I'm back from the country inn with the covered terrace. They want a seated wooden robot figure on its own small stool, with limbs that guests can move by hand. It burns a mosquito coil in its chest. They also sell it in their shop, at about ten a year.

- It sits in a niche 750 mm high, 520 wide and 630 deep, open to the staff passage behind, and weighs at most 4.5 kg with its stool. The stool folds flat for winter without tools.
- The coil is their usual one: 4 mm thick, 105 x 98 mm, 13 g, with a 3.4 x 1 mm slot in its hub. The front should tell guests what is inside, and the smoke must get out.
- Staff change the coil and empty the ash without shifting the figure.
- The wood stays below 50 °C. If the figure is knocked over, the coil and any broken pieces stay inside. Whatever shuts the coil in holds against a 20 N pull.
- Each hand holds 100 g: a menu card, or a fan with a handle up to 5 mm thick and 18 mm wide.
- Between guests it sits with its arms in its lap, and nobody should have to resettle it. The head stays where it is turned.
- Children will pick the figure up by one hand or foot. Nothing may come off.
- It works about a hundred evenings a year, in damp air but out of the rain. Nobody will oil it.

The shop price is about 480 euros, which leaves some 110 euros for material and bought parts. The maker is a small craft joinery. There is no money for moulds or dies, and one person puts each figure together alone.

**Design reasoning**

**A fire in a wooden chest**

The coil fixes the torso. It is held by its hub, off centre, and its furthest edge is 59.5 mm from the hub. With room for an ember to pass the walls, that asks for a tray about 135 mm long, so I make the torso's room 150 mm square. A coil hung upright behind the chest would show better, but its ash and any broken end would drop past the wood. It lies flat, low down, in a steel drawer of 123 x 135.5 mm.

Loading from above would mean taking off the head, so the drawer comes out at the back, on the staff's side, behind a door. It slides on the torso floor between two cedar runners. A lug stops it after 100 mm; lifted 2.5 mm, it comes right out for emptying. At the stop it droops a few degrees under its guard, which I accept.

The hub lies on a small steel table 6 mm above the drawer's floor, with a spike through its slot. A slotted steel guard is screwed onto the runners. The spike ends 3 mm below it and the coil is 4 mm thick, so the coil can't leave the spike in a fall. The guard's slots are 3 mm wide, less than the coil's thickness, so a broken length can't pass; crumbs and ash can. Above it, a 0.4 mm steel hood, 76 mm deep, shields the middle of the side boards and hangs 8 mm below the roof. All four parts are laser cut and folded, which needs no special die, and stove painted against the damp.

The four walls narrow from 150 mm to 85 mm at the foot, which leaves the flanks open for air. The chest plate is 6 mm plywood, pierced with a spiral of smoke rising from a burner. The door has a 100 mm opening behind the spiral, so daylight shows through and smoke leaves both ways. The spiral leaves a long plywood tongue. I estimate that it would stand a poke of about 10 N if it hung free, and it is the weakest thing a finger can reach. So three bridges, 8 mm wide, cross both turns of the spiral at its left, top and right, and tie the tongue to the plate. They are to be tested at 20 N.

**Boxes that one person can close**

A solid cedar head of the same outline would weigh 0.146 x 0.146 x 0.103 m x 380 kg/m³ = 0.83 kg, right at the top. Built hollow from 9 mm boards, it comes to about 0.35 kg. Comb joints would suit the head, but not the waisted torso walls, which meet at their corners only in the upper half. So both boxes close round square cleats inside, let 2 mm into the plates they join. The plates find their own places before a screw goes in, which matters to someone working alone. The torso boards are 14 mm cedar, sawn or routed.

The head turns on a 76 mm wooden collar, relieved so that it bears on its rim at a mean radius of 33 mm. An M6 bolt stands fixed in the torso roof, and a spring under a lock nut presses the head down. At 3 N/mm and 6.5 mm of compression it gives 20 N. With the head's own 3 N and a friction of 0.4, the head holds 23 x 0.4 x 0.033 = 0.3 N m. That is 3 N at the tip of an ear. A hard knock can lift the head 2.5 mm before the spring is solid.

**Limbs that rest instead of hold**

An arm held straight out with its 100 g pulls on the shoulder with 9.81 x (0.10 x 0.12 + 0.09 x 0.35 + 0.19 x 0.51) = 1.4 N m. A friction ball of 15 mm radius, at a friction of 0.3, would need about 300 N of clamping to hold that, and there are twelve joints to turn and adjust. The price rules this out, and the brief asks only for a lap pose. So the limbs hang loose and rest on something: thighs on the seat, forearms on thighs, feet on the floor.

Each joint is two screw eyes linked by a heavy split ring, all bought, and they run dry. The rings are 16 mm, but 20 mm at the elbows so that an arm can fold to 130 degrees. The figure weighs about 3 kg, or 29 N on one limb. The weakest ring is rated at 5.1 kg, or 50 N. But a pull on one hand jams the figure's dowels in its stool, which is to be tied down, so the child's strength counts and not the weight. I take 90 N, as EN 71-1 does for the parts of a toy, and the rings need heavier wire that still passes the eyes. That need is missed so far: such a ring has to be found, and the pose set afresh for it, since thicker wire shortens each joint. The eyes fall short too: pulled sideways, a hip eye's 2.5 mm shank sees 142 MPa in a steady lift, but 90 x 7.5 / 1.53 = 440 MPa at 90 N. Mild steel yields at about 235, so they also need thicker wire. The shortest thread, 11 mm in the foot, has π x 2.5 x 11.2 = 88 mm² of glued surface, so it sees 1.0 MPa at 90 N. The glue also stops a twisted limb from unscrewing itself.

The limbs are plain square cedar bars, 35 mm for the arms and 40 mm for the legs, sawn to length and drilled at each end. The hip eyes stand 20 mm above the seat, half a thigh's thickness, so the thighs lie flat.

Each hand is two beech plates on four M4 screws with wing nuts. Eight turns open it by 8 x 0.7 = 5.6 mm, and 21 mm is clear between the screws. These are 45 mm long, so 10.8 mm stands out beyond each closed nut. A 40 mm screw would leave only 0.2 mm beyond the open nut; this one leaves room to burr its end over once the nut is on, so that fingers can't wind it off. Beech takes the nuts better than cedar. Its weight also matters, since the hand hangs beyond the thigh and keeps the forearm from sliding back.

**The stool**

A fixed stool would be stiffer, but it doesn't fold. I cross two pairs of beech legs, 24 x 16 mm, on rivets. A 12 mm rung between the inner legs drops into notches under the seat. With 25 N on the seat and no help from floor friction, the legs spread with 12.5 x 161 / 78.8 = 26 N, which the two notched bearers share. A turn button keeps the rung in place when the stool is carried; the same button, on the torso, shuts the door.

The figure sits on two 10 mm dowels in the middle slat and lifts off after 20 mm. I keep the stool narrow to suit the figure, and stability pays for it. The front feet stand closer together than the rear ones, so the edge over which it tips sideways is only 66 mm out at the middle. Trunk, head and stool weigh 2.8 kg, so a push at the top of the head tips them at 2.8 x 9.81 x 66 / 672 = 2.7 N sideways, and at about 4.5 N fore and aft. This is the main reason for the spike and guard. The fall itself must be stopped by a catch, worked by hand, that ties the stool to the floor under it; the push that it and the dowels stand has to be tested. This is missed so far: the inn has to say what may be fixed to the niche's floor, and the catch's shape and place follow from that.

**Putting it together**

The stool comes first. Then runners and front cleat go on the torso floor, and four long screws tie floor, waist, pelvis and hip blocks together. The guard and side walls follow, then the roof with its bolt and hood already fitted. The head's floor, spring and nut go on while the head is open, and the head closes round them. After the chest plate, drawer and door, the trunk goes on the stool, and the limbs are linked by winding on the rings. To adjust the neck later, four screws free the head's top. There are no cables or hoses.

**Against the brief**

- Size: met. 672 mm high over the screw heads, about 458 wide over the elbows, and about 560 from toes to seat back.
- Mass: met by estimate. My budget is 3.5 kg; adding up the pieces gives nearer 4.0 kg, still under 4.5. The parts still to be added have to share the 0.5 kg left.
- Stool folds flat without tools: met, at about 50 mm thick, once the figure is off, the catch undone and the button turned.
- Coil fits: met, with at least 7 mm to the drawer's walls.
- Front tells its purpose, smoke gets out: met in layout; the draught is to be tested.
- Coil and ash changed in place: met, from the passage behind.
- Wood below 50 °C: to be tested with a burning coil.
- Coil stays inside in a fall: met by the gaps for the coil and broken lengths of it, missed for crumbs under 3 mm; to be tested lit. A clip-in lid of fine steel mesh, level with the drawer's rim and pierced by the spike, must hold these back, with the drawer's corners closed; the coil's draught has to be tested with it. Its mesh and its clips are still to be worked out.
- 20 N pull on the shut door: met for the button, which takes at most about 20 N, at under 10 MPa, where beech bears some 100. Missed for the hinges: a pull at the opening's edge beside them puts 20 x 111 / 132 = 17 N on a pair rated at 1 kg, or 9.8 N, so stronger ones must be chosen. The button's screw and the hinges' screws are to be tested.
- 100 g a hand, and a handle 5 x 18 mm: the handle fits, at 5.6 x 21 mm; whether the arms stay put with 100 g is to be tested.
- Arms stay in the lap: to be tested. The margin is small, and slippery wood or a lighter hand could lose it. Missed for an arm that a guest lets go beside the seat: nothing brings it back, so a return for the arms must be worked out before release.
- Head stays turned: met, at 0.3 N m, since its weight can't turn it about an upright neck.
- Lifted by one limb: met for a steady lift of the free figure; missed for a jerk, or a tug against the tied stool, which are to be tested at 90 N with the heavier rings and eyes. Met for the wing nuts, which the burred ends of their screws keep on.
- Damp, no oil: to be tested over a season. The folded steel is painted, the eyes and rings are plated and the hinges are brass, but nearly all the figure's wood is bare.
- 110 euros: not costed; material and bought parts have yet to be priced. Bought eyes and rings, plain sawn bars and one button for two jobs serve it.
- No moulds or dies, one assembler: met.

The model that follows doesn't have the heavier rings and eyes, the catch, the stronger hinges, the mesh lid and closed corners of the drawer, or the return for the arms yet. All five changes hold up its release: the first four each keep a child or a lit coil from harm, and the brief asks for the last.

design.py (build123d, millimetres) builds the pieces and their assembly, and ends with product, the parts list, where each made piece names the folder of its shop programs. Its other words: bodies: what moves as one, the first standing still; joins: how the copies of a body hold; joints: a tree, each at 0 in the pose drawn; after: joints that move first; holds_by: the pair that keeps a setting, or hand, or load; lifts_off: kept on by its weight, or free to be pulled out; loose: taken away before the rest moves; lifted: off the floor for this move; stops: copies that meet at the end of a range; springs: their two ends; order: each copy with the way it comes from, and how far; show: about six seconds of the product at work; prop: only held or worked on; seat: steadied by a rider; yearly: how many are made in a year; spec: the ratings, loads, sizes and flows of such a product; drives: what moves each axis; tools: tool points with their payload. Part 1 of 2:

FILE: design.py
"""Katori robot: a seated wooden figure with loosely linked limbs, which holds a mosquito coil in its chest.

Left and right are the onlooker's. Nothing is powered: the figure is posed by hand.
"""
import math
from collections import namedtuple

from build123d import *


# ---------------------------------------------------------------- screws and their holes

Screw = namedtuple("Screw", "d length head clear pilot")  # pilot: 0.6 d in softwood, 0.7 d in the beech stool
CHEST_SCREW = Screw(2.2, 16, 4.2, 2.4, 1.4)
HEAD_SCREW = CHEST_SCREW._replace(length=19)
BOARD_SCREW = CHEST_SCREW._replace(length=25)
FLOOR_SCREW = Screw(2.5, 25, 5, 2.7, 1.4)
SPINE_SCREW = Screw(4, 60, 8, 4.2, 2.5)
LINER_SCREW = Screw(2.9, 19, 5.5, 3.2, 1.8)
BUTTON_SCREW = LINER_SCREW
GUARD_SCREW = CHEST_SCREW._replace(length=9.5)
TEE_SCREW = Screw(3, 12, 6, 3.2, 1.8)
HINGE_SCREW = Screw(2, 8, 4, 2.3, 1.3)
RAIL_SCREW = Screw(3, 20, 6, 3.2, 2.1)
SLAT_SCREW = RAIL_SCREW._replace(length=30)
CLAMP_SCREW = Screw(4, 45, 8, 4.5, None)  # its end is burred over once the wing nut is on
Washer = namedtuple("Washer", "bore d t")
M4_WASHER = Washer(4.3, 9, 0.8)
NECK_WASHER = Washer(6.4, 18, 1.6)
BUTTON_WASHER = Washer(3.2, 7, 0.5)
SPACER = Washer(3.2, 6, 10)
PILOT_EXTRA = 1  # a pilot runs this far past its screw's tip
DRILL_POINT = 118

# ---------------------------------------------------------------- stool

SEAT_Z = 221
SLAT_L, SLAT_W, SLAT_GAP, SLAT_COUNT = 220, 32, 17, 5  # deep enough to carry a third of each thigh
STOOL_T = 16  # legs, bearers and slats
BEARER_L, BEARER_W = 214, 26
LEG_W, LEG_LEAN, LEG_SPREAD = 24, 40, 190
INNER_LEG_X = 49
RAIL_W, RAIL_T, RAIL_UP = 28, 9, 49
RUNG_D, RUNG_PLAY, RUNG_SEAT = 12, 2, 10
RIVET_D, RIVET_HEAD, RIVET_HOLE, RIVET_SINK = 4, (7, 2.4), 4.2, (11, 3.4)  # the pivots; their inner heads are sunk, so that the legs fold past
SEAT_FOLD, LEG_FOLD, LEG_SPLAY = 131, 2 * LEG_LEAN, -61  # the seat turns up; the legs can then close, or splay until they meet it
DOWEL_D, DOWEL_L, DOWEL_END, DOWEL_PLAY = 10, 40, 1.5, 0.4  # the figure sits on two dowels, which cock in the seat if it is tipped
BUTTON_L, BUTTON_W, BUTTON_T = 50, 12, 6  # turn buttons, on the door and under the rung
BUTTON_OFF, BUTTON_SWING = 20, (-8, 101)  # from the rung to its button's screw; the leg stops the button both ways
GLUE = 0.1  # play of a glued round seat
LEAD_IN = 0.7  # chamfer at the mouth of a seat
STOOL_STEP = STOOL_T + M4_WASHER.t
OUTER_LEG_X = INNER_LEG_X + STOOL_STEP
INNER_BEARER_X, OUTER_BEARER_X = INNER_LEG_X - STOOL_STEP, OUTER_LEG_X + STOOL_STEP
PIVOT_Z = SEAT_Z - STOOL_T - BEARER_W / 2
LEG_L = PIVOT_Z / math.cos(math.radians(LEG_LEAN))  # foot to top pivot
LEG_CROSS = LEG_SPREAD / 2 / math.sin(math.radians(LEG_LEAN))
PIVOT_Y = (LEG_L - LEG_CROSS) * math.sin(math.radians(LEG_LEAN))
RIVET_GRIP = 2 * STOOL_T + 3 * M4_WASHER.t - RIVET_SINK[1]
SLAT_Y = [(k - SLAT_COUNT // 2) * (SLAT_W + SLAT_GAP) for k in range(SLAT_COUNT)]
BEARER_X = [-OUTER_BEARER_X, -INNER_BEARER_X, INNER_BEARER_X, OUTER_BEARER_X]

# ---------------------------------------------------------------- torso and pelvis

BOARD = 14
ROOM, ROOM_H = 150, 188  # inside of the torso, square in plan
STEP_H, WAIST = 88, 85  # the four walls step in at this height, to this width
FLANK = [(58.5, 78.5), (50, 61)]  # the cove under the step
CHEST_T = 6
CLEAT, CLEAT_L = 14, 84
HOUSING, HOUSING_PLAY, HOUSING_R = 2, 0.2, 2.5  # each cleat is let into both its plates; the cutter runs on at the corners
TOP_CLIP = 10  # corners of the top board
INSET = 5  # screws from the edge of a plate
HOLE_PITCH, CROSS_PITCH = 32, 24  # along a cleat, on its two faces
POST_H = 137  # middle of the corner posts
COIL_AT = (4, 126)  # middle of the spiral and of the back opening
SPIRAL_OUT = [(6.5, -1), (3.5, -8.5), (-9, -15), (-24.5, -2), (-14, 22), (1, 27), (16, 23), (27.5, 0), (18, -26), (-9, -36.5), (-38, -22.5),
              (-46.5, 3), (-33, 34.5), (0, 48.5), (35, 34.5), (50, 1), (42, -26), (28, -47), (20, -56.5), (12, -61)]
SPIRAL_IN = [(-20, -61), (-25, -58.5), (-30, -55.5), (-29, -49.5), (-20, -50), (-7, -51), (19, -40), (36.5, -13), (38.5, 2), (28.5, 27), (0, 38),
             (-27, 25.5), (-35, 0), (-24, -22), (-8.5, -26), (13.5, -14), (17.5, -1), (0.5, 17), (-13.5, 6.5), (-14.5, -1), (-9, -6.5), (-3.5, -2), (-1.5, 4), (3, 5.3)]
BURNER_NECK = (11.3, -69)  # half width and height of the burner's stem
BURNER_FOOT, BURNER_LOW = (20, -83), -96
BURNER_R = 1.6  # round corners of the burner's foot
SPIRAL_BRIDGES = [(-30, 0, 40, 8), (0, 31.5, 8, 41), (33, 0, 42, 8)]  # middle and size; each crosses both turns and ties the tongue to the plate
BACK_OPENING = 100  # in the back door
SHOULDER_Z = 458
BLOCK_L, BLOCK_W, BLOCK_T = 30, 24, 9  # backing of the shoulder eyes
SEAM = 1.5  # bevel on the waist board
WAIST_WINDOW, PELVIS_WINDOW, WINDOW_R = (90, 124), (86, 96), 10  # both boards are open frames
PELVIS_DEPTH = 120
HIP_W, HIP_H, HIP_L = 35, 47, 100
HIP_X, HIP_FRONT = 55, -42
SPINE_Y = (-14, 34)  # the long screws through floor, waist and pelvis
FLOOR_Z = SEAT_Z + HIP_H + 3 * BOARD
ROOF_Z = FLOOR_Z + ROOM_H
HALF = ROOM / 2

# ---------------------------------------------------------------- coil holder

DOOR_T, DOOR_GAP, DOOR_LAP = 9, 1, 7  # it shuts against the edges of floor and top, and so keeps the drawer in
BACK = HALF + DOOR_T
KNOB_AT = (-58, 100)
HINGE_H = (110, 166)
HINGE_L, HINGE_W, HINGE_T, KNUCKLE, HINGE_PIN = 25, 20, 0.8, 3.2, 1.6
HINGE_HOLES, HINGE_SINK = [(6, -8), (6, 8)], 3.9
LINER_T, LINER_DEPTH, LINER_ROOF, LINER_SLOPE, LINER_GAP = 0.4, 76, 92, 20, 2
RUNNER_X, RUNNER_H, RUNNER_Y, RUNNER_LEAD = 62, 17, (-38, 68), (5, 10)  # the floor's side cleats guide the drawer
RUNNER_SIDE_Y, RUNNER_FLOOR_Y, RUNNER_GUARD_Y = (-20, 20), (-8, 42), (-30, 54)  # their screws
LINER_DROP, SPACER_SEAT = 8, 2
LINER_H = ROOM_H - LINER_DROP - RUNNER_H - 1
LINER_KNEE = (HALF - LINER_GAP - LINER_ROOF / 2) / math.tan(math.radians(LINER_SLOPE))
LINER_HOLES = [(x, y) for x in (-32, 32) for y in (-26, 26)]
VENT_L, VENT_W, VENT_PITCH, VENTS = 50, 6, 18, 3
TIN, BEND_R = 0.6, 0.5
DRAWER_PLAY, DRAWER_H, DRAWER_RELIEF, DRAWER_TRAVEL = 0.5, 14, 2, 100
DRAWER_W, DRAWER_L = 2 * (RUNNER_X - DRAWER_PLAY), ROOM - CLEAT - DRAWER_PLAY
DRAWER_R, LINER_R = 3, 6  # round corners, where fingers pass
DRAWER_Y = CLEAT + DRAWER_L / 2 - HALF  # home against the front cleat
PULL_W, PULL_H, PULL_HEM = 40, 36, 4  # a hemmed tab, which a finger hooks above the guard
GUARD_W, GUARD_Y = 148, (-64, 72)
GUARD_LIP = RUNNER_H - CLEAT  # stiffening lips: the front one is folded down and stands on the cleat, the rear one up
GUARD_SLOT, GUARD_PITCH, GUARD_SLOTS = (52, 3), (8, 58), (15, 2)
# The stand is in the middle of the drawer. On all four ways that the coil goes on it, it lies level and clear of the steel, and steel lies between it and the wood.
# A coil of a pair 120 across keeps 3, and is the largest that the drawer takes.
STAND_W, STAND_H, STAND_SLOPE = 16, 6, 45
TABLE_L = 18  # the stand's flat top, which lies under the coil's centre of mass throughout the burn
SPIKE_W, SPIKE_H, SPIKE_LEAD = 3, 7.4, 1  # it ends nearer the guard than the coil is thick, so the coil stays on in a fall
SPIKE_SLIT, SPIKE_ROOT = 1, 2  # the slits that free it from the table: their width, and where they end
SILL_Y = 68  # rear edge of the floor's window, which airs the drawer's underside and stops its lug
LUG_L, LUG_H, LUG_RAMP, LUG_PLAY = 16, 2.5, 10, 0.15  # it rides in over the sill, and comes out only if the drawer is lifted
LUG_Y = SILL_Y - DRAWER_TRAVEL - DRAWER_Y  # its rear edge, from the spike
STAND_FOOT = LUG_L - LUG_Y + TIN / 2
COIL_W, COIL_T, COIL_ARCS, COIL_HUB, COIL_SLOT = 7, 4, 7, 12, (3.4, 1)  # one of a nested pair 112 across
COIL_SHIFT = (COIL_SLOT[1] - TIN) / 2  # it settles against the spike's back, clear of the bend

# ---------------------------------------------------------------- neck and head

COLLAR_D, COLLAR_H, COLLAR_RELIEF = 76, 12, (56, 1)  # the green disc under the head
NECK_D, NECK_L, NECK_HOLE = 6, 60, 6.6
NECK_AF, NECK_HEAD, NUT_H, NUT_COLLAR = 10, 4, 5.2, 1.8
TEE_H, TEE_FLANGE, TEE_T, TEE_BARREL, TEE_HOLE = 10, 25, 1.5, 8, 8.5  # the screw-on tee nut that makes the bolt a fixed stud
TEE_PCD, TEE_SCREW_HOLE, TEE_SINK = 17.5, 3.5, 5.4
COLLAR_BORE = TEE_FLANGE + 0.5  # the tee nut's flange centres the collar
SPRING_WIRE, SPRING_D, SPRING_COILS, SPRING_FREE, SPRING_L = 1, 10, 4, 15, 8.5  # presses with 20 N, so the head turns at 0.3 N m
PLATE = 9
FACE, HEAD_DEPTH = 128, 85
HEAD_CLEAT_L, HEAD_CROSS_PITCH = 98, 41
EYE_AT, EYE_D, EYE_BORE, EYE_T, EYE_SEAT = (38, 19), 31, 12, 9, 1.5
NOSE_H, EAR_AT = 10, (16, -2)
PEG_D, PEG_L, SPIGOT_D = 15, 26, 10
MOUTH_END, MOUTH_LOW, MOUTH_W = (32, -35), -39, 5.5
SIDE_VENT, SIDE_VENT_H = (52, 32), 37
HEAD_OPENING = 56
EDGE = 1  # eased edges
HEAD_TURN = -8
COLLAR_Z = ROOF_Z + BOARD

# ---------------------------------------------------------------- limbs

ARM, LEG = 35, 40
UPPER_ARM_L, FOREARM_L, THIGH_L, SHIN_L = 195, 180, 155, 205
HAND_W, HAND_L, HAND_T, HAND_HOLES = 42, 66, 14, (25, 31)
FOOT_W, FOOT_L, FOOT_T, HEEL = 104, 140, 15, 32
WING_SPAN, WING_H, WING_T, WING_BOSS, WING_NOSE, WING_THREAD = 20, 10.5, 1.9, 8, 6, 4.6
CLAMP_PITCH, CLAMP_TURNS, NUT_TURNS = 0.7, 8, 14  # turns to open the clamp, and to bring a nut to its screw's burred end
WIRE, LOOP_BORE, EYE_PILOT = 2.5, 6, 1.6  # screw eyes
EYE_SHANK, SHOULDER_SHANK, FOOT_SHANK, THREADED = 25, 20, 16, 0.7  # longest in end grain; and the share of a shank that is threaded
HOME, PROUD = 7.5, 9.5  # middle of a screw eye's loop above the wood
EYES_OUT = {"shoulder": (HOME, PROUD), "elbow": (PROUD, PROUD), "wrist": (HOME, HOME),
            "hip": (HOME, HOME), "knee": (HOME, PROUD), "ankle": (HOME, HOME)}  # each joint's upper and lower eye
RING_D, RING_WIRE, RING_TURN, RING_THICK, RING_STEP = 16, 1.6, 1.4, 2.84, 40  # heavy split rings: any one bears the whole figure
ELBOW_RING_D = 20  # long enough for the arm to fold to 130 degrees
RING_PLAY = (0.4, 0.9)  # slack in the ring, at the upper and the lower eye
LOOP_R = (LOOP_BORE + WIRE) / 2

# Bars: heading, lift from hanging, twist. Hands and feet: heading, pitch, roll.
# Then heading and lift of the pull on its ring, and how far the upper eye, the ring and the lower eye are turned.
POSE = {
    "left shoulder": ((-57, 44, 67), (-18, 44), (-76, -76, 1)),
    "left elbow": ((59, 88, 52), (-8, 76), (96, 62, -56)),
    "left wrist": ((24, -2, -7), (-48, -2), (-67, 88, -94)),
    "right shoulder": ((39, 46, 0), (92, 28), (-39, 40, 13)),
    "right elbow": ((-67, 90, 49), (26, 64), (2, 88, -23)),
    "right wrist": ((-45, 1, 2), (-84, 3), (-47, 40, 78)),
    "left hip": ((-23, 90, 0), (-31, 90), (0, 90, 0)),
    "left knee": ((12, 27, 14), (-33, 8), (-75, 29, 84)),
    "left ankle": ((7, -1, 8), (-66, 102), (-17, -13, 20)),
    "right hip": ((17, 90, 0), (-47, 90), (0, 90, 0)),
    "right knee": ((18, 31, 21), (153, 16), (-70, 25, 23)),
    "right ankle": ((0, -2, 4), (-152, 66), (64, -27, 68)),
}
WING_ANGLES = {"left": (90, 20, 0, -30), "right": (50, -55, -50, 60)}

# ---------------------------------------------------------------- holes, shared with the drill jigs

UP = (Align.CENTER, Align.CENTER, Align.MIN)
DOWN = (Align.CENTER, Align.CENTER, Align.MAX)
CORNER = (Align.CENTER, Align.MIN, Align.MIN)
SIDES = (-1, 1)
Bore = namedtuple("Bore", "at along d depth sink", defaults=[0])
Housing = namedtuple("Housing", "at turn length width", defaults=[CLEAT])  # at: the middle of its mouth on the plate's edge; it runs in along y, turned so far
X, Y, Z = Vector(1, 0, 0), Vector(0, 1, 0), Vector(0, 0, 1)


def pilot(at, along, screw, through):
    """The pilot for a screw that has first passed through so much."""
    return Bore(at, along, screw.pilot, screw.length - through + PILOT_EXTRA)


def clearance(spots, t, screw, sunk=False):
    """Holes down through a plate of thickness t."""
    return [Bore((x, y, t), -Z, screw.clear, t + 1, screw.head * sunk) for x, y in spots]


def grid(xs, ys):
    return [(x, y) for y in ys for x in xs]


def pair(size):
    return (-size, size)


def cleat_holes(pitches, cross):
    return ([pilot((x, INSET, -HOUSING), Z, BOARD_SCREW, BOARD - HOUSING) for x in pitches]
            + [pilot((x, -HOUSING, INSET), Y, BOARD_SCREW, BOARD - HOUSING) for x in pair(cross)])


def loop_height(shank):
    """From the end of a screw eye's thread to the middle of its loop."""
    return (1 - THREADED) * shank + WIRE / 2 + LOOP_R


def eye_holes(at, along, out, shank=EYE_SHANK):
    """A seat as deep as a screw eye's plain shank goes in, and the pilot for its thread; both are wetted with epoxy."""
    seat = loop_height(shank) - out
    return [Bore(at, along, WIRE + GLUE, seat), Bore(Vector(at) + along * seat, along, EYE_PILOT, THREADED * shank + PILOT_EXTRA)]


def bar_holes(length, above, below):
    return eye_holes((0, 0, 0), -Z, EYES_OUT[above][1]) + eye_holes((0, 0, -length), Z, EYES_OUT[below][0])


def rivet_holes(*places):
    return [Bore((x, 0, STOOL_T), -Z, RIVET_HOLE, STOOL_T + 1) for x in places]


def rung_seat(piece):
    face = INNER_FACE[piece]
    return Bore((LEG_L, 0, face), -Z if face else Z, RUNG_D + GLUE, RUNG_SEAT, RUNG_D + GLUE + 2 * LEAD_IN)


def ends(half, length, turn=0):
    """Housings in two opposite edges."""
    return [Housing(Vector(0, -half).rotate(Axis.Z, angle), angle, length) for angle in (turn, turn + 180)]


# The z of the face that looks inward.
INNER_FACE = {"face plate": 0, "head back": 0, "head side": 0, "left head side": PLATE, "head top": 0, "head floor": PLATE,
              "chest plate": 0, "catch side": BOARD, "hinge side": 0, "torso top": 0, "torso floor": BOARD,
              "inner leg": 0, "left inner leg": STOOL_T, "outer leg": STOOL_T, "left outer leg": 0}
RIM, HEAD_RIM, HEAD_END = HALF - INSET, FACE / 2 - INSET, HEAD_DEPTH / 2 - INSET
THREE = (-HOLE_PITCH, 0, HOLE_PITCH)
FRONT_SPOTS = grid(pair(CROSS_PITCH), [-RIM])
LID_SPOTS = FRONT_SPOTS + grid(pair(RIM), pair(CROSS_PITCH))
FLOOR_SPOTS = FRONT_SPOTS + grid(pair(RIM), RUNNER_FLOOR_Y)
TEE_SPOTS = [(place.position.X, place.position.Y) for place in PolarLocations(TEE_PCD / 2, 3).local_locations]
GUARD_SPOTS = grid(pair(RIM), RUNNER_GUARD_Y)
RUNNER_MIDDLE = (RUNNER_H - HOUSING) / 2
RUNNER_T = RUNNER_H + HOUSING
SPINE_SPOTS = grid(pair(HIP_X), SPINE_Y)
CROWN_SPOTS = grid(pair(HEAD_CROSS_PITCH), pair(HEAD_END))
CLAMP_SPOTS = grid(pair(HAND_HOLES[0] / 2), [-HAND_L / 2 + z for z in pair(HAND_HOLES[1] / 2)])
SIDE_HOLES = (clearance(grid(RUNNER_SIDE_Y, [RUNNER_MIDDLE]) + grid(pair(HOLE_PITCH), [ROOM_H - INSET])
                        + grid([-RIM], [POST_H + z for z in pair(CROSS_PITCH)]), BOARD, BOARD_SCREW)
              + [Bore((0, SHOULDER_Z - FLOOR_Z, BOARD), -Z, EYE_PILOT, BOARD + 1)])
HEAD_SIDE_HOLES = clearance(grid(pair(HEAD_END), pair(HEAD_CROSS_PITCH)), PLATE, HEAD_SCREW)
SLAT_HOLES = clearance(grid(BEARER_X, [0]), STOOL_T, SLAT_SCREW, sunk=True)
BEARER_PILOTS = [pilot((y, BEARER_W / 2, STOOL_T / 2), -Y, SLAT_SCREW, STOOL_T) for y in SLAT_Y]
BUTTON_STACK = BUTTON_T + 2 * BUTTON_WASHER.t
RAIL_PILOT = pilot((RAIL_UP, LEG_W / 2, STOOL_T / 2), -Y, RAIL_SCREW, RAIL_T)

HOLES = {
    "face plate": clearance(grid(THREE, pair(HEAD_RIM)) + grid(pair(HEAD_RIM), THREE), PLATE, HEAD_SCREW),
    "head back": clearance(grid(pair(HOLE_PITCH), pair(HEAD_RIM)) + grid(pair(HEAD_RIM), pair(HOLE_PITCH)), PLATE, HEAD_SCREW),
    "head side": HEAD_SIDE_HOLES,
    "left head side": HEAD_SIDE_HOLES,
    "head top": clearance(CROWN_SPOTS, PLATE, HEAD_SCREW),
    "head floor": clearance(CROWN_SPOTS, PLATE, HEAD_SCREW) + [Bore((0, 0, PLATE), -Z, NECK_HOLE, PLATE + 1)],
    "head cleat": cleat_holes(pair(HOLE_PITCH), HEAD_CROSS_PITCH),
    "chest plate": clearance(grid(THREE, (INSET, ROOM_H - INSET)) + grid(pair(RIM), [POST_H + z for z in THREE]), CHEST_T, CHEST_SCREW),
    "back door": [pilot((HALF - x, h + y, 0), Z, HINGE_SCREW, HINGE_T + PILOT_EXTRA / 2) for h in HINGE_H for x, y in HINGE_HOLES],
    "catch side": (SIDE_HOLES + eye_holes((0, SHOULDER_Z - FLOOR_Z, 0), Z, EYES_OUT["shoulder"][0], SHOULDER_SHANK)[:1]
                   + [pilot((BACK, POST_H, BOARD / 2), -X, BUTTON_SCREW, BUTTON_STACK)]),
    "hinge side": (SIDE_HOLES + eye_holes((0, SHOULDER_Z - FLOOR_Z, BOARD), -Z, EYES_OUT["shoulder"][0], SHOULDER_SHANK)[:1]
                   + [pilot((BACK, h + y, x), -X, HINGE_SCREW, HINGE_T) for h in HINGE_H for x, y in HINGE_HOLES]),
    "torso top": (clearance(LID_SPOTS, BOARD, BOARD_SCREW) + [Bore((0, 0, BOARD), -Z, TEE_HOLE, BOARD + 1)]
                  + [pilot((x, y, BOARD), -Z, TEE_SCREW, TEE_T) for x, y in TEE_SPOTS]
                  + [pilot((x, y, 0), Z, LINER_SCREW, LINER_DROP + LINER_T) for x, y in LINER_HOLES]),
    "torso floor": (clearance(SPINE_SPOTS, BOARD, SPINE_SCREW, sunk=True)
                    + [Bore((x, y, 0), Z, FLOOR_SCREW.clear, BOARD + 1, FLOOR_SCREW.head) for x, y in FLOOR_SPOTS]),
    "runner": ([Bore((RIM, y, z), along, FLOOR_SCREW.pilot, RUNNER_T / 2 + PILOT_EXTRA)  # right through, half from each face
                for z, along in ((RUNNER_T, -Z), (0, Z)) for y in RUNNER_FLOOR_Y + RUNNER_GUARD_Y]
               + [Bore((HALF + HOUSING, y, RUNNER_T / 2), -X, BOARD_SCREW.pilot, HALF + HOUSING - RUNNER_X + 1) for y in RUNNER_SIDE_Y]),
    "turn button": clearance([(0, 0)], BUTTON_T, BUTTON_SCREW),
    "cleat": cleat_holes(pair(HOLE_PITCH), CROSS_PITCH),
    "top cleat": cleat_holes([0], CROSS_PITCH),
    "shoulder block": [Bore((0, 0, BLOCK_T), -Z, EYE_PILOT, BLOCK_T + 1)],
    "waist board": clearance(SPINE_SPOTS, BOARD, SPINE_SCREW),
    "pelvis board": clearance(SPINE_SPOTS, BOARD, SPINE_SCREW),
    "hip block": ([pilot((0, y - HIP_FRONT, HIP_H), -Z, SPINE_SCREW, 3 * BOARD) for y in SPINE_Y]
                  + eye_holes((0, 0, LEG / 2), Y, EYES_OUT["hip"][0]) + [Bore((0, -HIP_FRONT, 0), Z, DOWEL_D + GLUE, DOWEL_L / 2 + PILOT_EXTRA)]),
    "upper arm": bar_holes(UPPER_ARM_L, "shoulder", "elbow"),
    "forearm": bar_holes(FOREARM_L, "elbow", "wrist"),
    "thigh": bar_holes(THIGH_L, "hip", "knee"),
    "shin": bar_holes(SHIN_L, "knee", "ankle"),
    "palm": [Bore((x, -HAND_T / 2, z), Y, CLAMP_SCREW.clear, HAND_T + 1) for x, z in CLAMP_SPOTS] + eye_holes((0, 0, 0), -Z, EYES_OUT["wrist"][1]),
    "jaw": [Bore((x, -HAND_T / 2, z), Y, CLAMP_SCREW.d + GLUE, HAND_T + 1) for x, z in CLAMP_SPOTS],
    "foot": eye_holes((0, 0, 0), -Z, EYES_OUT["ankle"][1], FOOT_SHANK),
    **{leg: [*rivet_holes(LEG_CROSS), rung_seat(leg), RAIL_PILOT] for leg in ("inner leg", "left inner leg")},
    **{leg: [*rivet_holes(LEG_CROSS, LEG_L), RAIL_PILOT] for leg in ("outer leg", "left outer leg")},
    "inner bearer": BEARER_PILOTS + [pilot((PIVOT_Y + BUTTON_OFF, -RUNG_D / 2, STOOL_T / 2), Y, BUTTON_SCREW._replace(pilot=RAIL_SCREW.pilot), BUTTON_STACK)],
    "outer bearer": BEARER_PILOTS + rivet_holes(-PIVOT_Y),
    "seat slat": SLAT_HOLES,
    "middle slat": SLAT_HOLES + [Bore((x, 0, STOOL_T), -Z, DOWEL_D + DOWEL_PLAY, STOOL_T + 1, DOWEL_D + DOWEL_PLAY + 2 * LEAD_IN) for x in pair(HIP_X)],
    "front rail": clearance(grid(pair(INNER_LEG_X), [0]), RAIL_T, RAIL_SCREW, sunk=True),
    "rear rail": clearance(grid(pair(OUTER_LEG_X), [0]), RAIL_T, RAIL_SCREW, sunk=True),
}

ROOF_HOUSING, FRONT_HOUSING = Housing((0, ROOM_H), 180, CLEAT_L), Housing((0, -HALF), 0, CLEAT_L)
POST_HOUSINGS = [Housing((s * HALF, POST_H), s * 90, CLEAT_L) for s in SIDES]
RUNNER_L, RUNNER_AT = RUNNER_Y[1] - RUNNER_Y[0], sum(RUNNER_Y) / 2
HOUSINGS = {
    **dict.fromkeys(("face plate", "head back"), ends(FACE / 2, HEAD_CLEAT_L) + ends(FACE / 2, HEAD_CLEAT_L, 90)),
    **dict.fromkeys(("head side", "left head side"), ends(HEAD_DEPTH / 2, HEAD_CLEAT_L, 90)),
    **dict.fromkeys(("head top", "head floor"), ends(HEAD_DEPTH / 2, HEAD_CLEAT_L)),
    **dict.fromkeys(("catch side", "hinge side"), [Housing((RUNNER_AT, 0), 0, RUNNER_L, RUNNER_H), ROOF_HOUSING, POST_HOUSINGS[0]]),
    "chest plate": [Housing((0, 0), 0, WAIST + 2 * CLEAT), ROOF_HOUSING, *POST_HOUSINGS],  # the lowest runs right across
    "torso top": [FRONT_HOUSING, *ends(HALF, CLEAT_L, 90)],
    "torso floor": [FRONT_HOUSING, *[Housing((s * HALF, RUNNER_AT), s * 90, RUNNER_L, HALF - RUNNER_X) for s in SIDES]],
}


def drills(piece):
    """What the drills take out of a piece, with their points and countersinks."""
    with BuildPart(mode=Mode.PRIVATE) as cuts:
        for hole in HOLES[piece]:
            r, rim = hole.d / 2, max(hole.d, hole.sink) / 2
            point = r / math.tan(math.radians(DRILL_POINT / 2))
            across = Plane(hole.at, z_dir=hole.along)
            with BuildSketch(Plane(hole.at, x_dir=across.x_dir, z_dir=-across.y_dir)):
                Polygon((0, 0), (rim, 0), *[(r, rim - r)] * (rim > r), (r, hole.depth), (0, hole.depth + point), align=None)
            revolve(axis=Axis(hole.at, hole.along))
    return cuts.part


def housings(piece):
    """What the router takes out of a plate's inner face for its cleats."""
    with BuildPart(mode=Mode.PRIVATE) as cuts:
        with BuildSketch(Plane.XY.offset(INNER_FACE[piece])):
            for housing in HOUSINGS[piece]:
                length, width = housing.length + 2 * HOUSING_PLAY, housing.width + HOUSING_PLAY
                with Locations(Location(housing.at, housing.turn)):
                    Rectangle(length, 2 * width)
                    with Locations(*grid(pair(length / 2 - HOUSING_R), [width])):
                        Circle(HOUSING_R)
        extrude(amount=HOUSING, both=True)
    return cuts.part


def board(piece, length, width, t, align=UP):
    """A plain sawn board with its holes, and its housings if it has any."""
    with BuildPart() as part:
        Box(length, width, t, align=align)
        if piece in HOUSINGS:
            add(housings(piece), mode=Mode.SUBTRACT)
        add(drills(piece), mode=Mode.SUBTRACT)
    return part.part


def cleat(piece, length):
    """Its origin is the corner where the inner faces of its two plates meet; the eased edges lead it into their housings."""
    with BuildPart() as part:
        with BuildSketch(Plane.YZ):
            with Locations((-HOUSING, -HOUSING)):
                RectangleRounded(CLEAT + HOUSING, CLEAT + HOUSING, EDGE, align=Align.MIN)
        extrude(amount=length / 2, both=True)
        add(drills(piece), mode=Mode.SUBTRACT)
    return part.part


# ---------------------------------------------------------------- head

def make_face_plate():
    with BuildPart() as face:
        Box(FACE, FACE, PLATE, align=UP)
        with BuildSketch():
            with BuildLine(mode=Mode.PRIVATE) as smile:
                ThreePointArc((-MOUTH_END[0], MOUTH_END[1]), (0, MOUTH_LOW), MOUTH_END)
            SlotArc(smile.edge(), MOUTH_W)
        extrude(amount=PLATE, mode=Mode.SUBTRACT)
        with Locations(*[(x, EYE_AT[1], PLATE) for x in pair(EYE_AT[0])]):
            Hole((EYE_D + GLUE) / 2, EYE_SEAT)  # seats of the eye rings
        with Locations((0, NOSE_H, PLATE)):
            Hole((SPIGOT_D + GLUE) / 2)
        add(housings("face plate"), mode=Mode.SUBTRACT)
        add(drills("face plate"), mode=Mode.SUBTRACT)  # the middle hole of each edge stays empty
    return face.part


def make_head_back():
    with BuildPart() as back:
        Box(FACE, FACE, PLATE, align=UP)
        Hole(HEAD_OPENING / 2)
        add(housings("head back"), mode=Mode.SUBTRACT)
        add(drills("head back"), mode=Mode.SUBTRACT)
    return back.part


def head_side(piece):
    with BuildPart() as side:
        with BuildSketch():
            Rectangle(HEAD_DEPTH, FACE)
            with Locations((0, SIDE_VENT_H)):
                SlotOverall(*SIDE_VENT, mode=Mode.SUBTRACT)
            with Locations(EAR_AT):
                Circle((SPIGOT_D + GLUE) / 2, mode=Mode.SUBTRACT)
        extrude(amount=PLATE)
        add(housings(piece), mode=Mode.SUBTRACT)
        add(drills(piece), mode=Mode.SUBTRACT)
    return side.part


def make_head_side():
    return head_side("head side")


def make_left_head_side():
    return head_side("left head side")


def make_head_top():
    return board("head top", FACE, HEAD_DEPTH, PLATE)


def make_head_floor():
    return board("head floor", FACE, HEAD_DEPTH, PLATE)


def make_head_cleat():
    return cleat("head cleat", HEAD_CLEAT_L)


def make_eye_ring():
    with BuildPart() as ring:
        Cylinder(EYE_D / 2, EYE_T, align=UP)
        chamfer(ring.edges().sort_by(Axis.Z)[-1], EDGE)
        Hole(EYE_BORE / 2)
    return ring.part


def make_peg():
    """Nose and ears."""
    with BuildPart() as peg:
        Cylinder(PEG_D / 2, PEG_L, align=UP)
        chamfer(peg.edges().sort_by(Axis.Z)[-1], EDGE)
        Cylinder(SPIGOT_D / 2, PLATE, align=DOWN)
        chamfer(peg.edges().sort_by(Axis.Z)[0], EDGE)
    return peg.part


def make_neck_collar():
    """The head's thrust bearing, relieved so that it bears on its rim."""
    with BuildPart() as collar:
        Cylinder(COLLAR_D / 2, COLLAR_H, align=UP)
        with Locations((0, 0, COLLAR_H)):
            CounterBoreHole(COLLAR_BORE / 2, COLLAR_RELIEF[0] / 2, COLLAR_RELIEF[1])
    return collar.part


def make_neck_spring():
    with BuildPart() as spring:
        Cylinder(SPRING_D / 2, SPRING_L, align=UP)
        Hole(SPRING_D / 2 - SPRING_WIRE)
    return spring.part


# ---------------------------------------------------------------- torso and pelvis

def wall_outline(gap=0, lap=0):
    """The waisted outline that all four walls of the torso share; the door's laps over floor and top."""
    with BuildSketch(mode=Mode.PRIVATE) as outline:
        with BuildLine():
            Polyline((0, ROOM_H + lap), (HALF, ROOM_H + lap), (HALF, STEP_H))
            ThreePointArc((HALF, STEP_H), *FLANK)
            Polyline(FLANK[-1], (WAIST / 2, -lap), (0, -lap))
            mirror(about=Plane.YZ)
        make_face()
        if gap:
            offset(amount=-gap, kind=Kind.INTERSECTION)
    return outline.sketch


def smoke_outline():
    """A coil of smoke over a burner, before it is bridged."""
    middle = -COIL_AT[0]
    neck, foot = [[(middle + s * x, y) for s in SIDES] for x, y in (BURNER_NECK, BURNER_FOOT)]
    with BuildSketch(mode=Mode.PRIVATE) as smoke:
        with BuildLine():
            Spline(*SPIRAL_IN, *SPIRAL_OUT)
            ThreePointArc(SPIRAL_OUT[-1], neck[1], foot[1])
            ThreePointArc(foot[1], (middle, BURNER_LOW), foot[0])
            ThreePointArc(foot[0], neck[0], SPIRAL_IN[0])
        make_face()
        fillet(smoke.vertices().group_by(Axis.Y)[0], BURNER_R)
    return smoke.sketch


def make_chest_plate():
    with BuildPart() as chest:
        with BuildSketch():
            add(wall_outline())
            with Locations(COIL_AT):
                add(smoke_outline(), mode=Mode.SUBTRACT)
                for x, y, length, width in SPIRAL_BRIDGES:
                    with Locations((x, y)):
                        Rectangle(length, width)
        extrude(amount=CHEST_T, dir=Z)
        add(housings("chest plate"), mode=Mode.SUBTRACT)
        add(drills("chest plate"), mode=Mode.SUBTRACT)  # seven of the twelve take screws
    return chest.part


def make_back_door():
    """z = 0 is its outer face, which takes the hinges."""
    with BuildPart() as door:
        with BuildSketch():
            add(wall_outline(DOOR_GAP, DOOR_LAP + DOOR_GAP))
            with Locations(COIL_AT):
                Circle(BACK_OPENING / 2, mode=Mode.SUBTRACT)
            with Locations(KNOB_AT):
                Circle((SPIGOT_D + GLUE) / 2, mode=Mode.SUBTRACT)
        extrude(amount=DOOR_T, dir=Z)
        add(drills("back door"), mode=Mode.SUBTRACT)
    return door.part


def torso_side(piece):
    with BuildPart() as side:
        with BuildSketch():
            add(wall_outline())
            with Locations((HALF, STEP_H)):
                Rectangle(DOOR_T, ROOM_H - STEP_H, align=Align.MIN)  # flush with the door
        extrude(amount=BOARD, dir=Z)
        add(housings(piece), mode=Mode.SUBTRACT)
        add(drills(piece), mode=Mode.SUBTRACT)
    return side.part


def make_catch_side():
    return torso_side("catch side")


def make_hinge_side():
    return torso_side("hinge side")


def make_torso_top():
    with BuildPart() as top:
        Box(ROOM, ROOM, BOARD, align=UP)
        chamfer(top.edges().filter_by(Axis.Z), TOP_CLIP)
        add(housings("torso top"), mode=Mode.SUBTRACT)
        with BuildSketch():
            with Locations(*LINER_HOLES):
                Circle((SPACER.d + GLUE) / 2)  # seats of the liner's spacers
        extrude(amount=SPACER_SEAT, mode=Mode.SUBTRACT)
        add(drills("torso top"), mode=Mode.SUBTRACT)
    return top.part


def make_torso_floor():
    with BuildPart() as floor:
        with BuildSketch():
            Rectangle(ROOM, ROOM)
            with Locations((0, SILL_Y - WAIST_WINDOW[1] / 2)):
                RectangleRounded(*WAIST_WINDOW, WINDOW_R, mode=Mode.SUBTRACT)
        extrude(amount=BOARD)
        add(housings("torso floor"), mode=Mode.SUBTRACT)
        add(drills("torso floor"), mode=Mode.SUBTRACT)
    return floor.part


def make_cleat():
    return cleat("cleat", CLEAT_L)


def make_top_cleat():
    return cleat("top cleat", CLEAT_L)


def make_runner():
    """The right one; turned over, it is the left one."""
    (front, rear), outer = RUNNER_Y, HALF + HOUSING
    with BuildPart() as runner:
        with BuildSketch():
            Polygon((RUNNER_X, front), (outer, front), (outer, rear), (RUNNER_X + RUNNER_LEAD[0], rear), (RUNNER_X, rear - RUNNER_LEAD[1]), align=None)
        extrude(amount=RUNNER_T)
        add(drills("runner"), mode=Mode.SUBTRACT)
    return runner.part


def make_turn_button():
    with BuildPart() as button:
        with BuildSketch():
            SlotOverall(BUTTON_L, BUTTON_W)
        extrude(amount=BUTTON_T)
        add(drills("turn button"), mode=Mode.SUBTRACT)
    return button.part


def make_shoulder_block():
    return board("shoulder block", BLOCK_L, BLOCK_W, BLOCK_T)


WAIST_SECTION = [(-HALF, 0), (HALF, 0), (HALF, BOARD - SEAM), (HALF - SEAM, BOARD), (SEAM - HALF, BOARD), (-HALF, BOARD - SEAM)]


def make_waist_board():
    with BuildPart() as waist:
        with BuildSketch(Plane.YZ):
            Polygon(*WAIST_SECTION, align=None)
        extrude(amount=HALF, both=True)
        with BuildSketch():
            RectangleRounded(*WAIST_WINDOW, WINDOW_R)
        extrude(amount=BOARD, mode=Mode.SUBTRACT)
        add(drills("waist board"), mode=Mode.SUBTRACT)
    return waist.part


def make_pelvis_board():
    with BuildPart() as pelvis:
        with BuildSketch():
            Rectangle(ROOM, PELVIS_DEPTH)
            RectangleRounded(*PELVIS_WINDOW, WINDOW_R, mode=Mode.SUBTRACT)
        extrude(amount=BOARD)
        add(drills("pelvis board"), mode=Mode.SUBTRACT)
    return pelvis.part


def make_hip_block():
    return board("hip block", HIP_W, HIP_L, HIP_H, CORNER)


# ---------------------------------------------------------------- coil holder

def folded(spine, t):
    """The section of a strip that is bent at each inner point of its outer line; the metal lies to the left of that line."""
    points = [Vector(p) for p in spine]
    normals = [Z.cross(b - a).normalized() for a, b in zip(points, points[1:])]
    inner = [p + (m + n) * (t / (1 + m.dot(n))) for p, m, n in zip(points, normals[:1] + normals, normals + normals[-1:])]
    with BuildSketch(mode=Mode.PRIVATE) as section:
        with BuildLine():
            FilletPolyline(*points, radius=BEND_R + t)
            FilletPolyline(*inner, radius=BEND_R)
            Line(points[0], inner[0])
            Line(points[-1], inner[-1])
        make_face()
    return section.sketch


def make_liner():
    """A vented hood that keeps the heat off the roof and the side boards."""
    half = [(HALF - LINER_GAP, -LINER_H), (HALF - LINER_GAP, -LINER_KNEE), (LINER_ROOF / 2, 0)]
    with BuildPart() as liner:
        with BuildSketch(Plane.XZ):
            add(folded(half + [(-x, z) for x, z in reversed(half)], LINER_T))
        extrude(amount=LINER_DEPTH / 2, both=True)
        fillet(liner.edges().filter_by(Axis.X).group_by(Axis.Z)[0], LINER_R)
        with Locations(*LINER_HOLES):
            Hole(LINER_SCREW.clear / 2)
        slope = Pos((half[1][0] + half[2][0]) / 2, 0, -LINER_KNEE / 2) * Rot(0, 90 - LINER_SLOPE, 0)
        with BuildSketch(*[Rot(0, 0, turn) * slope for turn in (0, 180)]):
            with GridLocations(0, VENT_PITCH, 1, VENTS):
                SlotOverall(VENT_L, VENT_W)
        extrude(amount=2 * LINER_T, both=True, mode=Mode.SUBTRACT)
    return liner.part


def lug_slot():
    """In the drawer's floor; it also sets the stand for welding."""
    with BuildSketch(mode=Mode.PRIVATE) as slot:
        with Locations((-(STAND_W + BEND_R + TIN) / 2, LUG_Y - LUG_L / 2)):
            Rectangle(BEND_R + TIN + 2 * LUG_PLAY, LUG_L + 2 * LUG_PLAY)
    return slot.sketch


def make_ash_drawer():
    bent = BEND_R + TIN
    with BuildPart() as drawer:
        Box(DRAWER_W - 2 * bent, DRAWER_L - 2 * bent, TIN, align=UP)
        for plane, half, wall in ((Plane.XZ, DRAWER_W / 2, DRAWER_L / 2), (Plane.YZ, DRAWER_L / 2, DRAWER_W / 2)):
            with BuildSketch(plane):
                add(folded([(-half, DRAWER_H), (-half, 0), (half, 0), (half, DRAWER_H)], TIN))
            extrude(amount=wall - DRAWER_RELIEF, both=True)
        fillet([edge for edge in drawer.edges().group_by(Axis.Z)[-1] if edge.length < DRAWER_H], DRAWER_R)
        with BuildSketch(Plane.YZ):
            with Locations((DRAWER_L / 2 - bent, PULL_H - bent)):
                Circle(bent)
                Circle(BEND_R, mode=Mode.SUBTRACT)
                Rectangle(2 * bent, bent, align=(Align.CENTER, Align.MAX), mode=Mode.SUBTRACT)
                for side, down in ((1, PULL_H - bent - DRAWER_H), (-1, PULL_HEM)):
                    with Locations((side * (BEND_R + TIN / 2), 0)):
                        Rectangle(TIN, down, align=(Align.CENTER, Align.MAX))
        extrude(amount=PULL_W / 2, both=True)
        extrude(lug_slot(), amount=TIN, mode=Mode.SUBTRACT)
    return drawer.part


def guard_top():
    """The guard's flat part, up to where its lips begin to bend."""
    front, rear = GUARD_Y[0] + BEND_R + TIN, GUARD_Y[1] - BEND_R - TIN
    with BuildSketch(mode=Mode.PRIVATE) as top:
        with Locations((0, (front + rear) / 2)):
            RectangleRounded(GUARD_W, rear - front, LINER_R)
        with Locations((0, DRAWER_Y)):
            with GridLocations(*GUARD_PITCH, *GUARD_SLOTS):
                SlotOverall(*GUARD_SLOT, rotation=90, mode=Mode.SUBTRACT)
        with Locations(*GUARD_SPOTS):
            Circle(GUARD_SCREW.clear / 2, mode=Mode.SUBTRACT)
    return top.sketch


def make_ember_guard():
    """Screwed on the runners: it shields them, shuts coil and ember in, and keeps the open drawer from tipping."""
    front, rear = GUARD_Y
    with BuildPart() as guard:
        extrude(guard_top(), amount=TIN)
        with BuildSketch(Plane.YZ):
            add(folded([(front + LINER_R, TIN), (front, TIN), (front, -GUARD_LIP)], TIN))
            add(folded([(rear - LINER_R, 0), (rear, 0), (rear, TIN + GUARD_LIP)], TIN))
        extrude(amount=GUARD_W / 2 - LINER_R, both=True)
    return guard.part


TABLE_END, TABLE_KNEE = (TIN - TABLE_L) / 2, (TIN + TABLE_L) / 2 + BEND_R  # from the spike's back
RISER = Vector(1, 0).rotate(Axis.Z, -STAND_SLOPE)  # the way down from the table to the foot
STAND_HEEL = TABLE_KNEE + (TIN - STAND_H * RISER.X) / RISER.Y


def make_coil_stand():
    """The coil's hub lies flat on a table, with the spike through its slot; the lug at the foot's end goes down through the drawer."""
    lug, tip = STAND_W / 2 + BEND_R + TIN, -TIN - LUG_H
    knee, heel = Vector(TABLE_KNEE, STAND_H), Vector(STAND_HEEL, 0)
    with BuildPart() as stand:
        with BuildSketch(Plane.YZ):
            add(folded([knee + RISER * STAND_H, knee, (TABLE_END, STAND_H)], TIN))
            add(folded([heel - RISER * STAND_H, heel, (STAND_FOOT, 0)], TIN))
        extrude(amount=STAND_W / 2, both=True)
        with BuildSketch():
            with Locations((0, SPIKE_ROOT)):
                Rectangle(SPIKE_W + 2 * SPIKE_SLIT, TABLE_L, align=(Align.CENTER, Align.MAX))
        extrude(amount=STAND_H, mode=Mode.SUBTRACT)
        with BuildSketch(Plane.YZ):
            add(folded([(0, STAND_H + SPIKE_H), (0, STAND_H - TIN), (SPIKE_ROOT, STAND_H - TIN)], TIN))
        extrude(amount=SPIKE_W / 2, both=True)
        chamfer(stand.edges().filter_by(Axis.Y).group_by(Axis.Z)[-1], SPIKE_LEAD)
        with BuildSketch(Plane.XZ.offset(-STAND_FOOT)):
            add(folded([(lug, tip), (lug, TIN), (0, TIN)], TIN))
        extrude(amount=LUG_L, dir=-Y)
        with BuildSketch(Plane.YZ):
            Polygon((STAND_FOOT - LUG_RAMP, tip), (STAND_FOOT, tip), (STAND_FOOT, -TIN), align=None)
        extrude(amount=lug, dir=X, mode=Mode.SUBTRACT)
    return stand.part


def make_mosquito_coil():
    with BuildPart() as coil:
        with BuildSketch():
            Circle(COIL_HUB / 2)
            for k in range(1, COIL_ARCS + 1):  # half turns about two centres
                way, middle = (1, COIL_W) if k % 2 else (-1, 0)
                with BuildLine(mode=Mode.PRIVATE) as turn:
                    CenterArc((0, middle), k * COIL_W, -90 * way, 180)
                SlotArc(turn.edge(), COIL_W)
            Rectangle(*COIL_SLOT, mode=Mode.SUBTRACT)
        extrude(amount=COIL_T)
    return coil.part


# ---------------------------------------------------------------- limbs: each hangs down its own z from its upper eye

def bar(piece, side, length):
    with BuildPart() as part:
        with BuildSketch():
            RectangleRounded(side, side, EDGE)
        extrude(amount=-length)
        add(drills(piece), mode=Mode.SUBTRACT)
    return part.part


def make_upper_arm():
    return bar("upper arm", ARM, UPPER_ARM_L)


def make_forearm():
    return bar("forearm", ARM, FOREARM_L)


def make_thigh():
    return bar("thigh", LEG, THIGH_L)


def make_shin():
    return bar("shin", LEG, SHIN_L)


def make_palm():
    return board("palm", HAND_W, HAND_T, HAND_L, DOWN)


def make_jaw():
    return board("jaw", HAND_W, HAND_T, HAND_L, DOWN)


def make_foot():
    with BuildPart() as foot:
        with Locations((0, HEEL - FOOT_L / 2)):
            Box(FOOT_W, FOOT_L, FOOT_T, align=DOWN)
        add(drills("foot"), mode=Mode.SUBTRACT)
    return foot.part


# ---------------------------------------------------------------- stool

def stool_leg(piece, sunk):
    """sunk: where along it a rivet's head lies in its inner face."""
    heel = LEG_W / 2 * math.tan(math.radians(LEG_LEAN))
    with BuildPart() as leg:
        with BuildSketch():
            with BuildLine():
                Polyline((LEG_L, LEG_W / 2), (-heel, LEG_W / 2), (heel, -LEG_W / 2), (LEG_L, -LEG_W / 2))
                ThreePointArc((LEG_L, -LEG_W / 2), (LEG_L + LEG_W / 2, 0), (LEG_L, LEG_W / 2))
            make_face()
        extrude(amount=STOOL_T, dir=Z)
        with Locations((sunk, 0, INNER_FACE[piece])):
            Cylinder(RIVET_SINK[0] / 2, 2 * RIVET_SINK[1], mode=Mode.SUBTRACT)
        add(drills(piece), mode=Mode.SUBTRACT)
    return leg.part


def make_inner_leg():
    return stool_leg("inner leg", LEG_CROSS)


def make_left_inner_leg():
    return stool_leg("left inner leg", LEG_CROSS)


def make_outer_leg():
    return stool_leg("outer leg", LEG_L)


def make_left_outer_leg():
    return stool_leg("left outer leg", LEG_L)


def make_inner_bearer():
    """Its rear notch drops over the rung and keeps the stool from spreading; the front one takes the rung when the stool is folded."""
    slack = RUNG_PLAY / 2 * math.cos(math.radians(45))  # the rung bears upward and rearward
    with BuildPart() as bearer:
        with BuildSketch():
            Rectangle(BEARER_L, BEARER_W)
            with Locations(*[(y - slack, -BEARER_W / 2 - slack) for y in pair(PIVOT_Y)]):
                SlotCenterToCenter(BEARER_W, RUNG_D + RUNG_PLAY, rotation=90, mode=Mode.SUBTRACT)
            with Locations((PIVOT_Y, -RUNG_D / 2)):
                Rectangle(BEARER_L, BEARER_W, align=(Align.MIN, Align.MAX), mode=Mode.SUBTRACT)  # a step for the button, level with the rung's underside
        extrude(amount=STOOL_T)
        add(drills("inner bearer"), mode=Mode.SUBTRACT)
    return bearer.part


def make_outer_bearer():
    return board("outer bearer", BEARER_L, BEARER_W, STOOL_T)


def make_seat_slat():
    return board("seat slat", SLAT_L, SLAT_W, STOOL_T)


def make_middle_slat():
    return board("middle slat", SLAT_L, SLAT_W, STOOL_T)


def make_front_rail():
    return board("front rail", 2 * INNER_LEG_X + STOOL_T, RAIL_W, RAIL_T)


def make_rear_rail():
    return board("rear rail", 2 * OUTER_LEG_X + STOOL_T, RAIL_W, RAIL_T)


def make_rung():
    with BuildPart() as rung:
        Cylinder(RUNG_D / 2, 2 * (INNER_LEG_X + RUNG_SEAT) - STOOL_T)
    return rung.part


# ---------------------------------------------------------------- bought parts

def cross_recess(screw, top):
    with BuildPart(mode=Mode.PRIVATE) as recess:
        with BuildSketch(Plane.XY.offset(top)):
            for turn in (0, 90):
                Rectangle(0.55 * screw.head, 0.12 * screw.head, rotation=turn)
        extrude(amount=-0.35 * screw.d)
    return recess.part


def make_pan_screw(screw):
    r, high = screw.d / 2, 0.8 * screw.d
    tip = [(r, 0.8 * screw.d - screw.length), (0.2 * r, -screw.length)] if screw.pilot else [(r, 0.5 - screw.length), (r - 0.5, -screw.length)]
    with BuildPart() as part:
        with BuildSketch(Plane.XZ):
            Polygon((0, high), (screw.head / 2, high), (screw.head / 2, 0), (r, 0), *tip, (0, -screw.length), align=None)
        revolve(axis=Axis.Z)
        fillet(part.edges().filter_by(GeomType.CIRCLE).sort_by(Axis.Z)[-1], high / 2)
        add(cross_recess(screw, high), mode=Mode.SUBTRACT)
    return part.part


def make_wood_screw(screw):
    r = screw.d / 2
    with BuildPart() as part:
        with BuildSketch(Plane.XZ):
            Polygon((0, 0), (screw.head / 2, 0), (r, r - screw.head / 2), (r, 1.2 * screw.d - screw.length), (0.1, -screw.length), (0, -screw.length), align=None)
        revolve(axis=Axis.Z)
        add(cross_recess(screw, 0), mode=Mode.SUBTRACT)
    return part.part


def make_washer(washer):
    with BuildPart() as part:
        Cylinder(washer.d / 2, washer.t, align=UP)
        Hole(washer.bore / 2)
    return part.part


def make_neck_bolt():
    with BuildPart() as bolt:
        with BuildSketch():
            RegularPolygon(NECK_AF / 2, 6, major_radius=False)
        extrude(amount=NECK_HEAD)
        Cylinder(NECK_D / 2, NECK_L, align=DOWN)
        chamfer(bolt.edges().sort_by(Axis.Z)[0], NECK_D / 10)
    return bolt.part

def make_lock_nut():
    with BuildPart() as nut:
        with BuildSketch():
            RegularPolygon(NECK_AF / 2, 6, major_radius=False)
        extrude(amount=NUT_H)
        with Locations((0, 0, NUT_H)):
            Cone(0.47 * NECK_AF, 0.4 * NECK_AF, NUT_COLLAR, align=UP)
        Hole(NECK_D / 2)
    return nut.part


def make_tee_nut():
    with BuildPart() as nut:
        Cylinder(TEE_FLANGE / 2, TEE_T, align=UP)
        with Locations((0, 0, TEE_T)):
            Cylinder(TEE_BARREL / 2, TEE_H, align=DOWN)
            Hole(NECK_D / 2)
        with Locations(*[(x, y, TEE_T) for x, y in TEE_SPOTS]):
            CounterSinkHole(TEE_SCREW_HOLE / 2, TEE_SINK / 2, counter_sink_angle=90)
    return nut.part


def make_pivot_rivet():
    """As set, with a head at each end."""
    r, high = RIVET_HEAD[0] / 2, RIVET_HEAD[1]
    dome = (r ** 2 + high ** 2) / (2 * high)
    with BuildPart() as rivet:
        with BuildSketch(Plane.XZ):
            with BuildLine():
                RadiusArc((0, high), (r, 0), dome)
                Polyline((r, 0), (RIVET_D / 2, 0), (RIVET_D / 2, -RIVET_GRIP), (r, -RIVET_GRIP))
                RadiusArc((r, -RIVET_GRIP), (0, -RIVET_GRIP - high), dome)
                Line((0, -RIVET_GRIP - high), (0, high))
            make_face()
        revolve(axis=Axis.Z)
    return rivet.part


def make_seat_dowel():
    with BuildPart() as dowel:
        Cylinder(DOWEL_D / 2, DOWEL_L)
        chamfer(dowel.edges().filter_by(GeomType.CIRCLE), DOWEL_END)
    return dowel.part


def make_wing_nut():
    with BuildPart() as nut:
        for side in SIDES:
            with BuildSketch(Plane.XZ):
                with Locations((side * (WING_SPAN / 2 - 0.3 * WING_H), 0.7 * WING_H)):
                    Circle(0.3 * WING_H)
                with Locations((side * WING_NOSE * 0.38, WING_THREAD / 2)):
                    Circle(0.36 * WING_THREAD)
                make_hull()
            extrude(amount=WING_T / 2, both=True)
        fillet(nut.edges().group_by(Axis.Y)[0] + nut.edges().group_by(Axis.Y)[-1], 0.3 * WING_T)
        Cone(WING_BOSS / 2, WING_NOSE / 2, WING_THREAD, align=UP)
        Hole(CLAMP_SCREW.d / 2)
    return nut.part


def make_screw_eye(shank=EYE_SHANK):
    """The origin is where the thread ends."""
    thread, tip, foot = THREADED * shank, 1.6 * WIRE, loop_height(shank) - LOOP_R
    gap = math.degrees(math.asin(0.8 * WIRE / LOOP_R))
    with BuildPart() as eye:
        with Locations((0, 0, foot)):
            Cylinder(WIRE / 2, foot + thread - tip, align=DOWN)
            Sphere(WIRE / 2)
        with Locations((0, 0, tip - thread)):
            Cone(0.15, WIRE / 2, tip, align=DOWN)
        with Locations(Location((0, 0, foot + LOOP_R), (90, 0, 0))):
            Torus(LOOP_R, WIRE / 2, major_angle=360 - gap, rotation=(0, 0, -90))
    return eye.part


def make_link_ring(d=RING_D):
    """Two flat turns of spring wire, with a step from one to the other."""
    mean = (d - RING_WIRE) / 2
    with BuildPart() as ring:
        for turn, start in ((0, RING_STEP / 2 + 2), (1, RING_STEP / 2)):
            with BuildSketch(Plane.XZ.rotated((0, 0, start))):
                with Locations((mean, RING_TURN / 2 + turn * (RING_THICK - RING_TURN))):
                    RectangleRounded(RING_WIRE, RING_TURN, 0.3 * RING_TURN)
            revolve(axis=Axis.Z, revolution_arc=358 - RING_STEP)
        for k in range(7):
            rise = (k / 6) ** 2 * (3 - k / 3)
            with BuildSketch(Plane.XZ.rotated((0, 0, (k / 6 - 0.5) * RING_STEP))):
                with Locations((mean, RING_TURN / 2 + rise * (RING_THICK - RING_TURN))):
                    RectangleRounded(RING_WIRE, RING_TURN, 0.3 * RING_TURN)
        loft()
    return ring.part


def make_hinge_leaf(side):
    """The fixed leaf, -1, has the two outer knuckles and the pin."""
    pitch, web = HINGE_L / 3, KNUCKLE / 2 + 0.2
    with BuildPart() as leaf:
        with Locations((side * (HINGE_W / 2 + web) / 2, 0)):
            Box(HINGE_W / 2 - web, HINGE_L, HINGE_T, align=UP)
        for y, wide in [(0, pitch - 0.15)] if side > 0 else [(-pitch, pitch), (pitch, pitch)]:
            with Locations((side * web / 2, y)):
                Box(web, wide, HINGE_T, align=UP)
            with Locations((0, y, KNUCKLE / 2)):
                Cylinder(KNUCKLE / 2, wide, rotation=(90, 0, 0))
        with Locations((0, 0, KNUCKLE / 2)):
            Cylinder(HINGE_PIN / 2 + 0.03 * (side > 0), HINGE_L, rotation=(90, 0, 0), mode=Mode.SUBTRACT if side > 0 else Mode.ADD)
        with Locations(*[(side * x, y, HINGE_T) for x, y in HINGE_HOLES]):
            CounterSinkHole(HINGE_SCREW.clear / 2, HINGE_SINK / 2, counter_sink_angle=90)
    return leaf.part


# ---------------------------------------------------------------- places

def facing(origin, x, z):
    return Plane(origin, x_dir=x, z_dir=z).location


def way(place, local=Z):
    """Where a place's own direction points."""
    return (place * Pos(local)).position - place.position


def corner(origin, into_first, into_second):
    """A cleat in the corner between two plates."""
    return facing(origin, into_second.cross(into_first), into_first)


def first_screws(place, t, pitches=pair(HOLE_PITCH)):
    return [place * Pos(x, INSET, -t) * Rot(180, 0, 0) for x in pitches]


def second_screws(place, t, pitch=CROSS_PITCH):
    return [place * Pos(x, -t, INSET) * Rot(90, 0, 0) for x in pair(pitch)]


def heading(turn, lift, twist):
    return Rot(0, 0, turn) * Rot(-lift, 0, 0) * Rot(0, 0, twist)


Link = namedtuple("Link", "place upper_eye ring lower_eye pivot")


def hang(joint, root, flat=False):
    """Hangs a link on the face `root` by eye, ring and eye."""
    upper, lower = EYES_OUT[joint.split()[1]]
    (turn, lift, twist), pull, (upper_turn, ring_turn, lower_turn) = POSE[joint]
    attitude = Rot(0, 0, turn) * Rot(lift, 0, 0) * Rot(0, twist, 0) if flat else heading(turn, lift, twist)
    ring = heading(*pull, ring_turn)
    along = way(ring, -Z)
    mean = ((ELBOW_RING_D if "elbow" in joint else RING_D) - RING_WIRE) / 2

    def bearing(eye, play):  # from the ring's middle to an eye's, which bears where its loop lies furthest along the pull
        normal = way(eye, Y)
        return (along - normal * along.dot(normal)).normalized() * LOOP_R + along * (mean - (WIRE + RING_WIRE) / 2 - play)

    upper_eye = root * Pos(0, 0, upper) * Rot(0, 0, upper_turn)
    middle = upper_eye.position + bearing(upper_eye, RING_PLAY[0])
    lower_eye = attitude * Rot(0, 0, lower_turn)
    loop = Pos(middle + bearing(lower_eye, RING_PLAY[1]))
    return Link(loop * attitude * Pos(0, 0, -lower), upper_eye, Pos(middle) * ring * Rot(90, 0, 0) * Pos(0, 0, -RING_THICK / 2),
                loop * lower_eye, middle + along * (mean - RING_PLAY[1]))


def far_end(link, length):
    return link.place * Pos(0, 0, -length) * Rot(180, 0, 0)


HANDS = ("left", "right")
LINKS = {}
for s, hand in zip(SIDES, HANDS):
    LINKS[f"{hand} shoulder"] = link = hang(f"{hand} shoulder", Pos(s * (HALF + BOARD), 0, SHOULDER_Z) * Rot(0, s * 90, 0))
    LINKS[f"{hand} elbow"] = link = hang(f"{hand} elbow", far_end(link, UPPER_ARM_L))
    LINKS[f"{hand} wrist"] = hang(f"{hand} wrist", far_end(link, FOREARM_L), flat=True)
    LINKS[f"{hand} hip"] = link = hang(f"{hand} hip", Pos(s * HIP_X, HIP_FRONT, SEAT_Z + LEG / 2) * Rot(90, 0, 0))
    LINKS[f"{hand} knee"] = link = hang(f"{hand} knee", far_end(link, THIGH_L))
    LINKS[f"{hand} ankle"] = hang(f"{hand} ankle", far_end(link, SHIN_L), flat=True)


def both(joint):
    return [LINKS[f"{hand} {joint}"] for hand in HANDS]
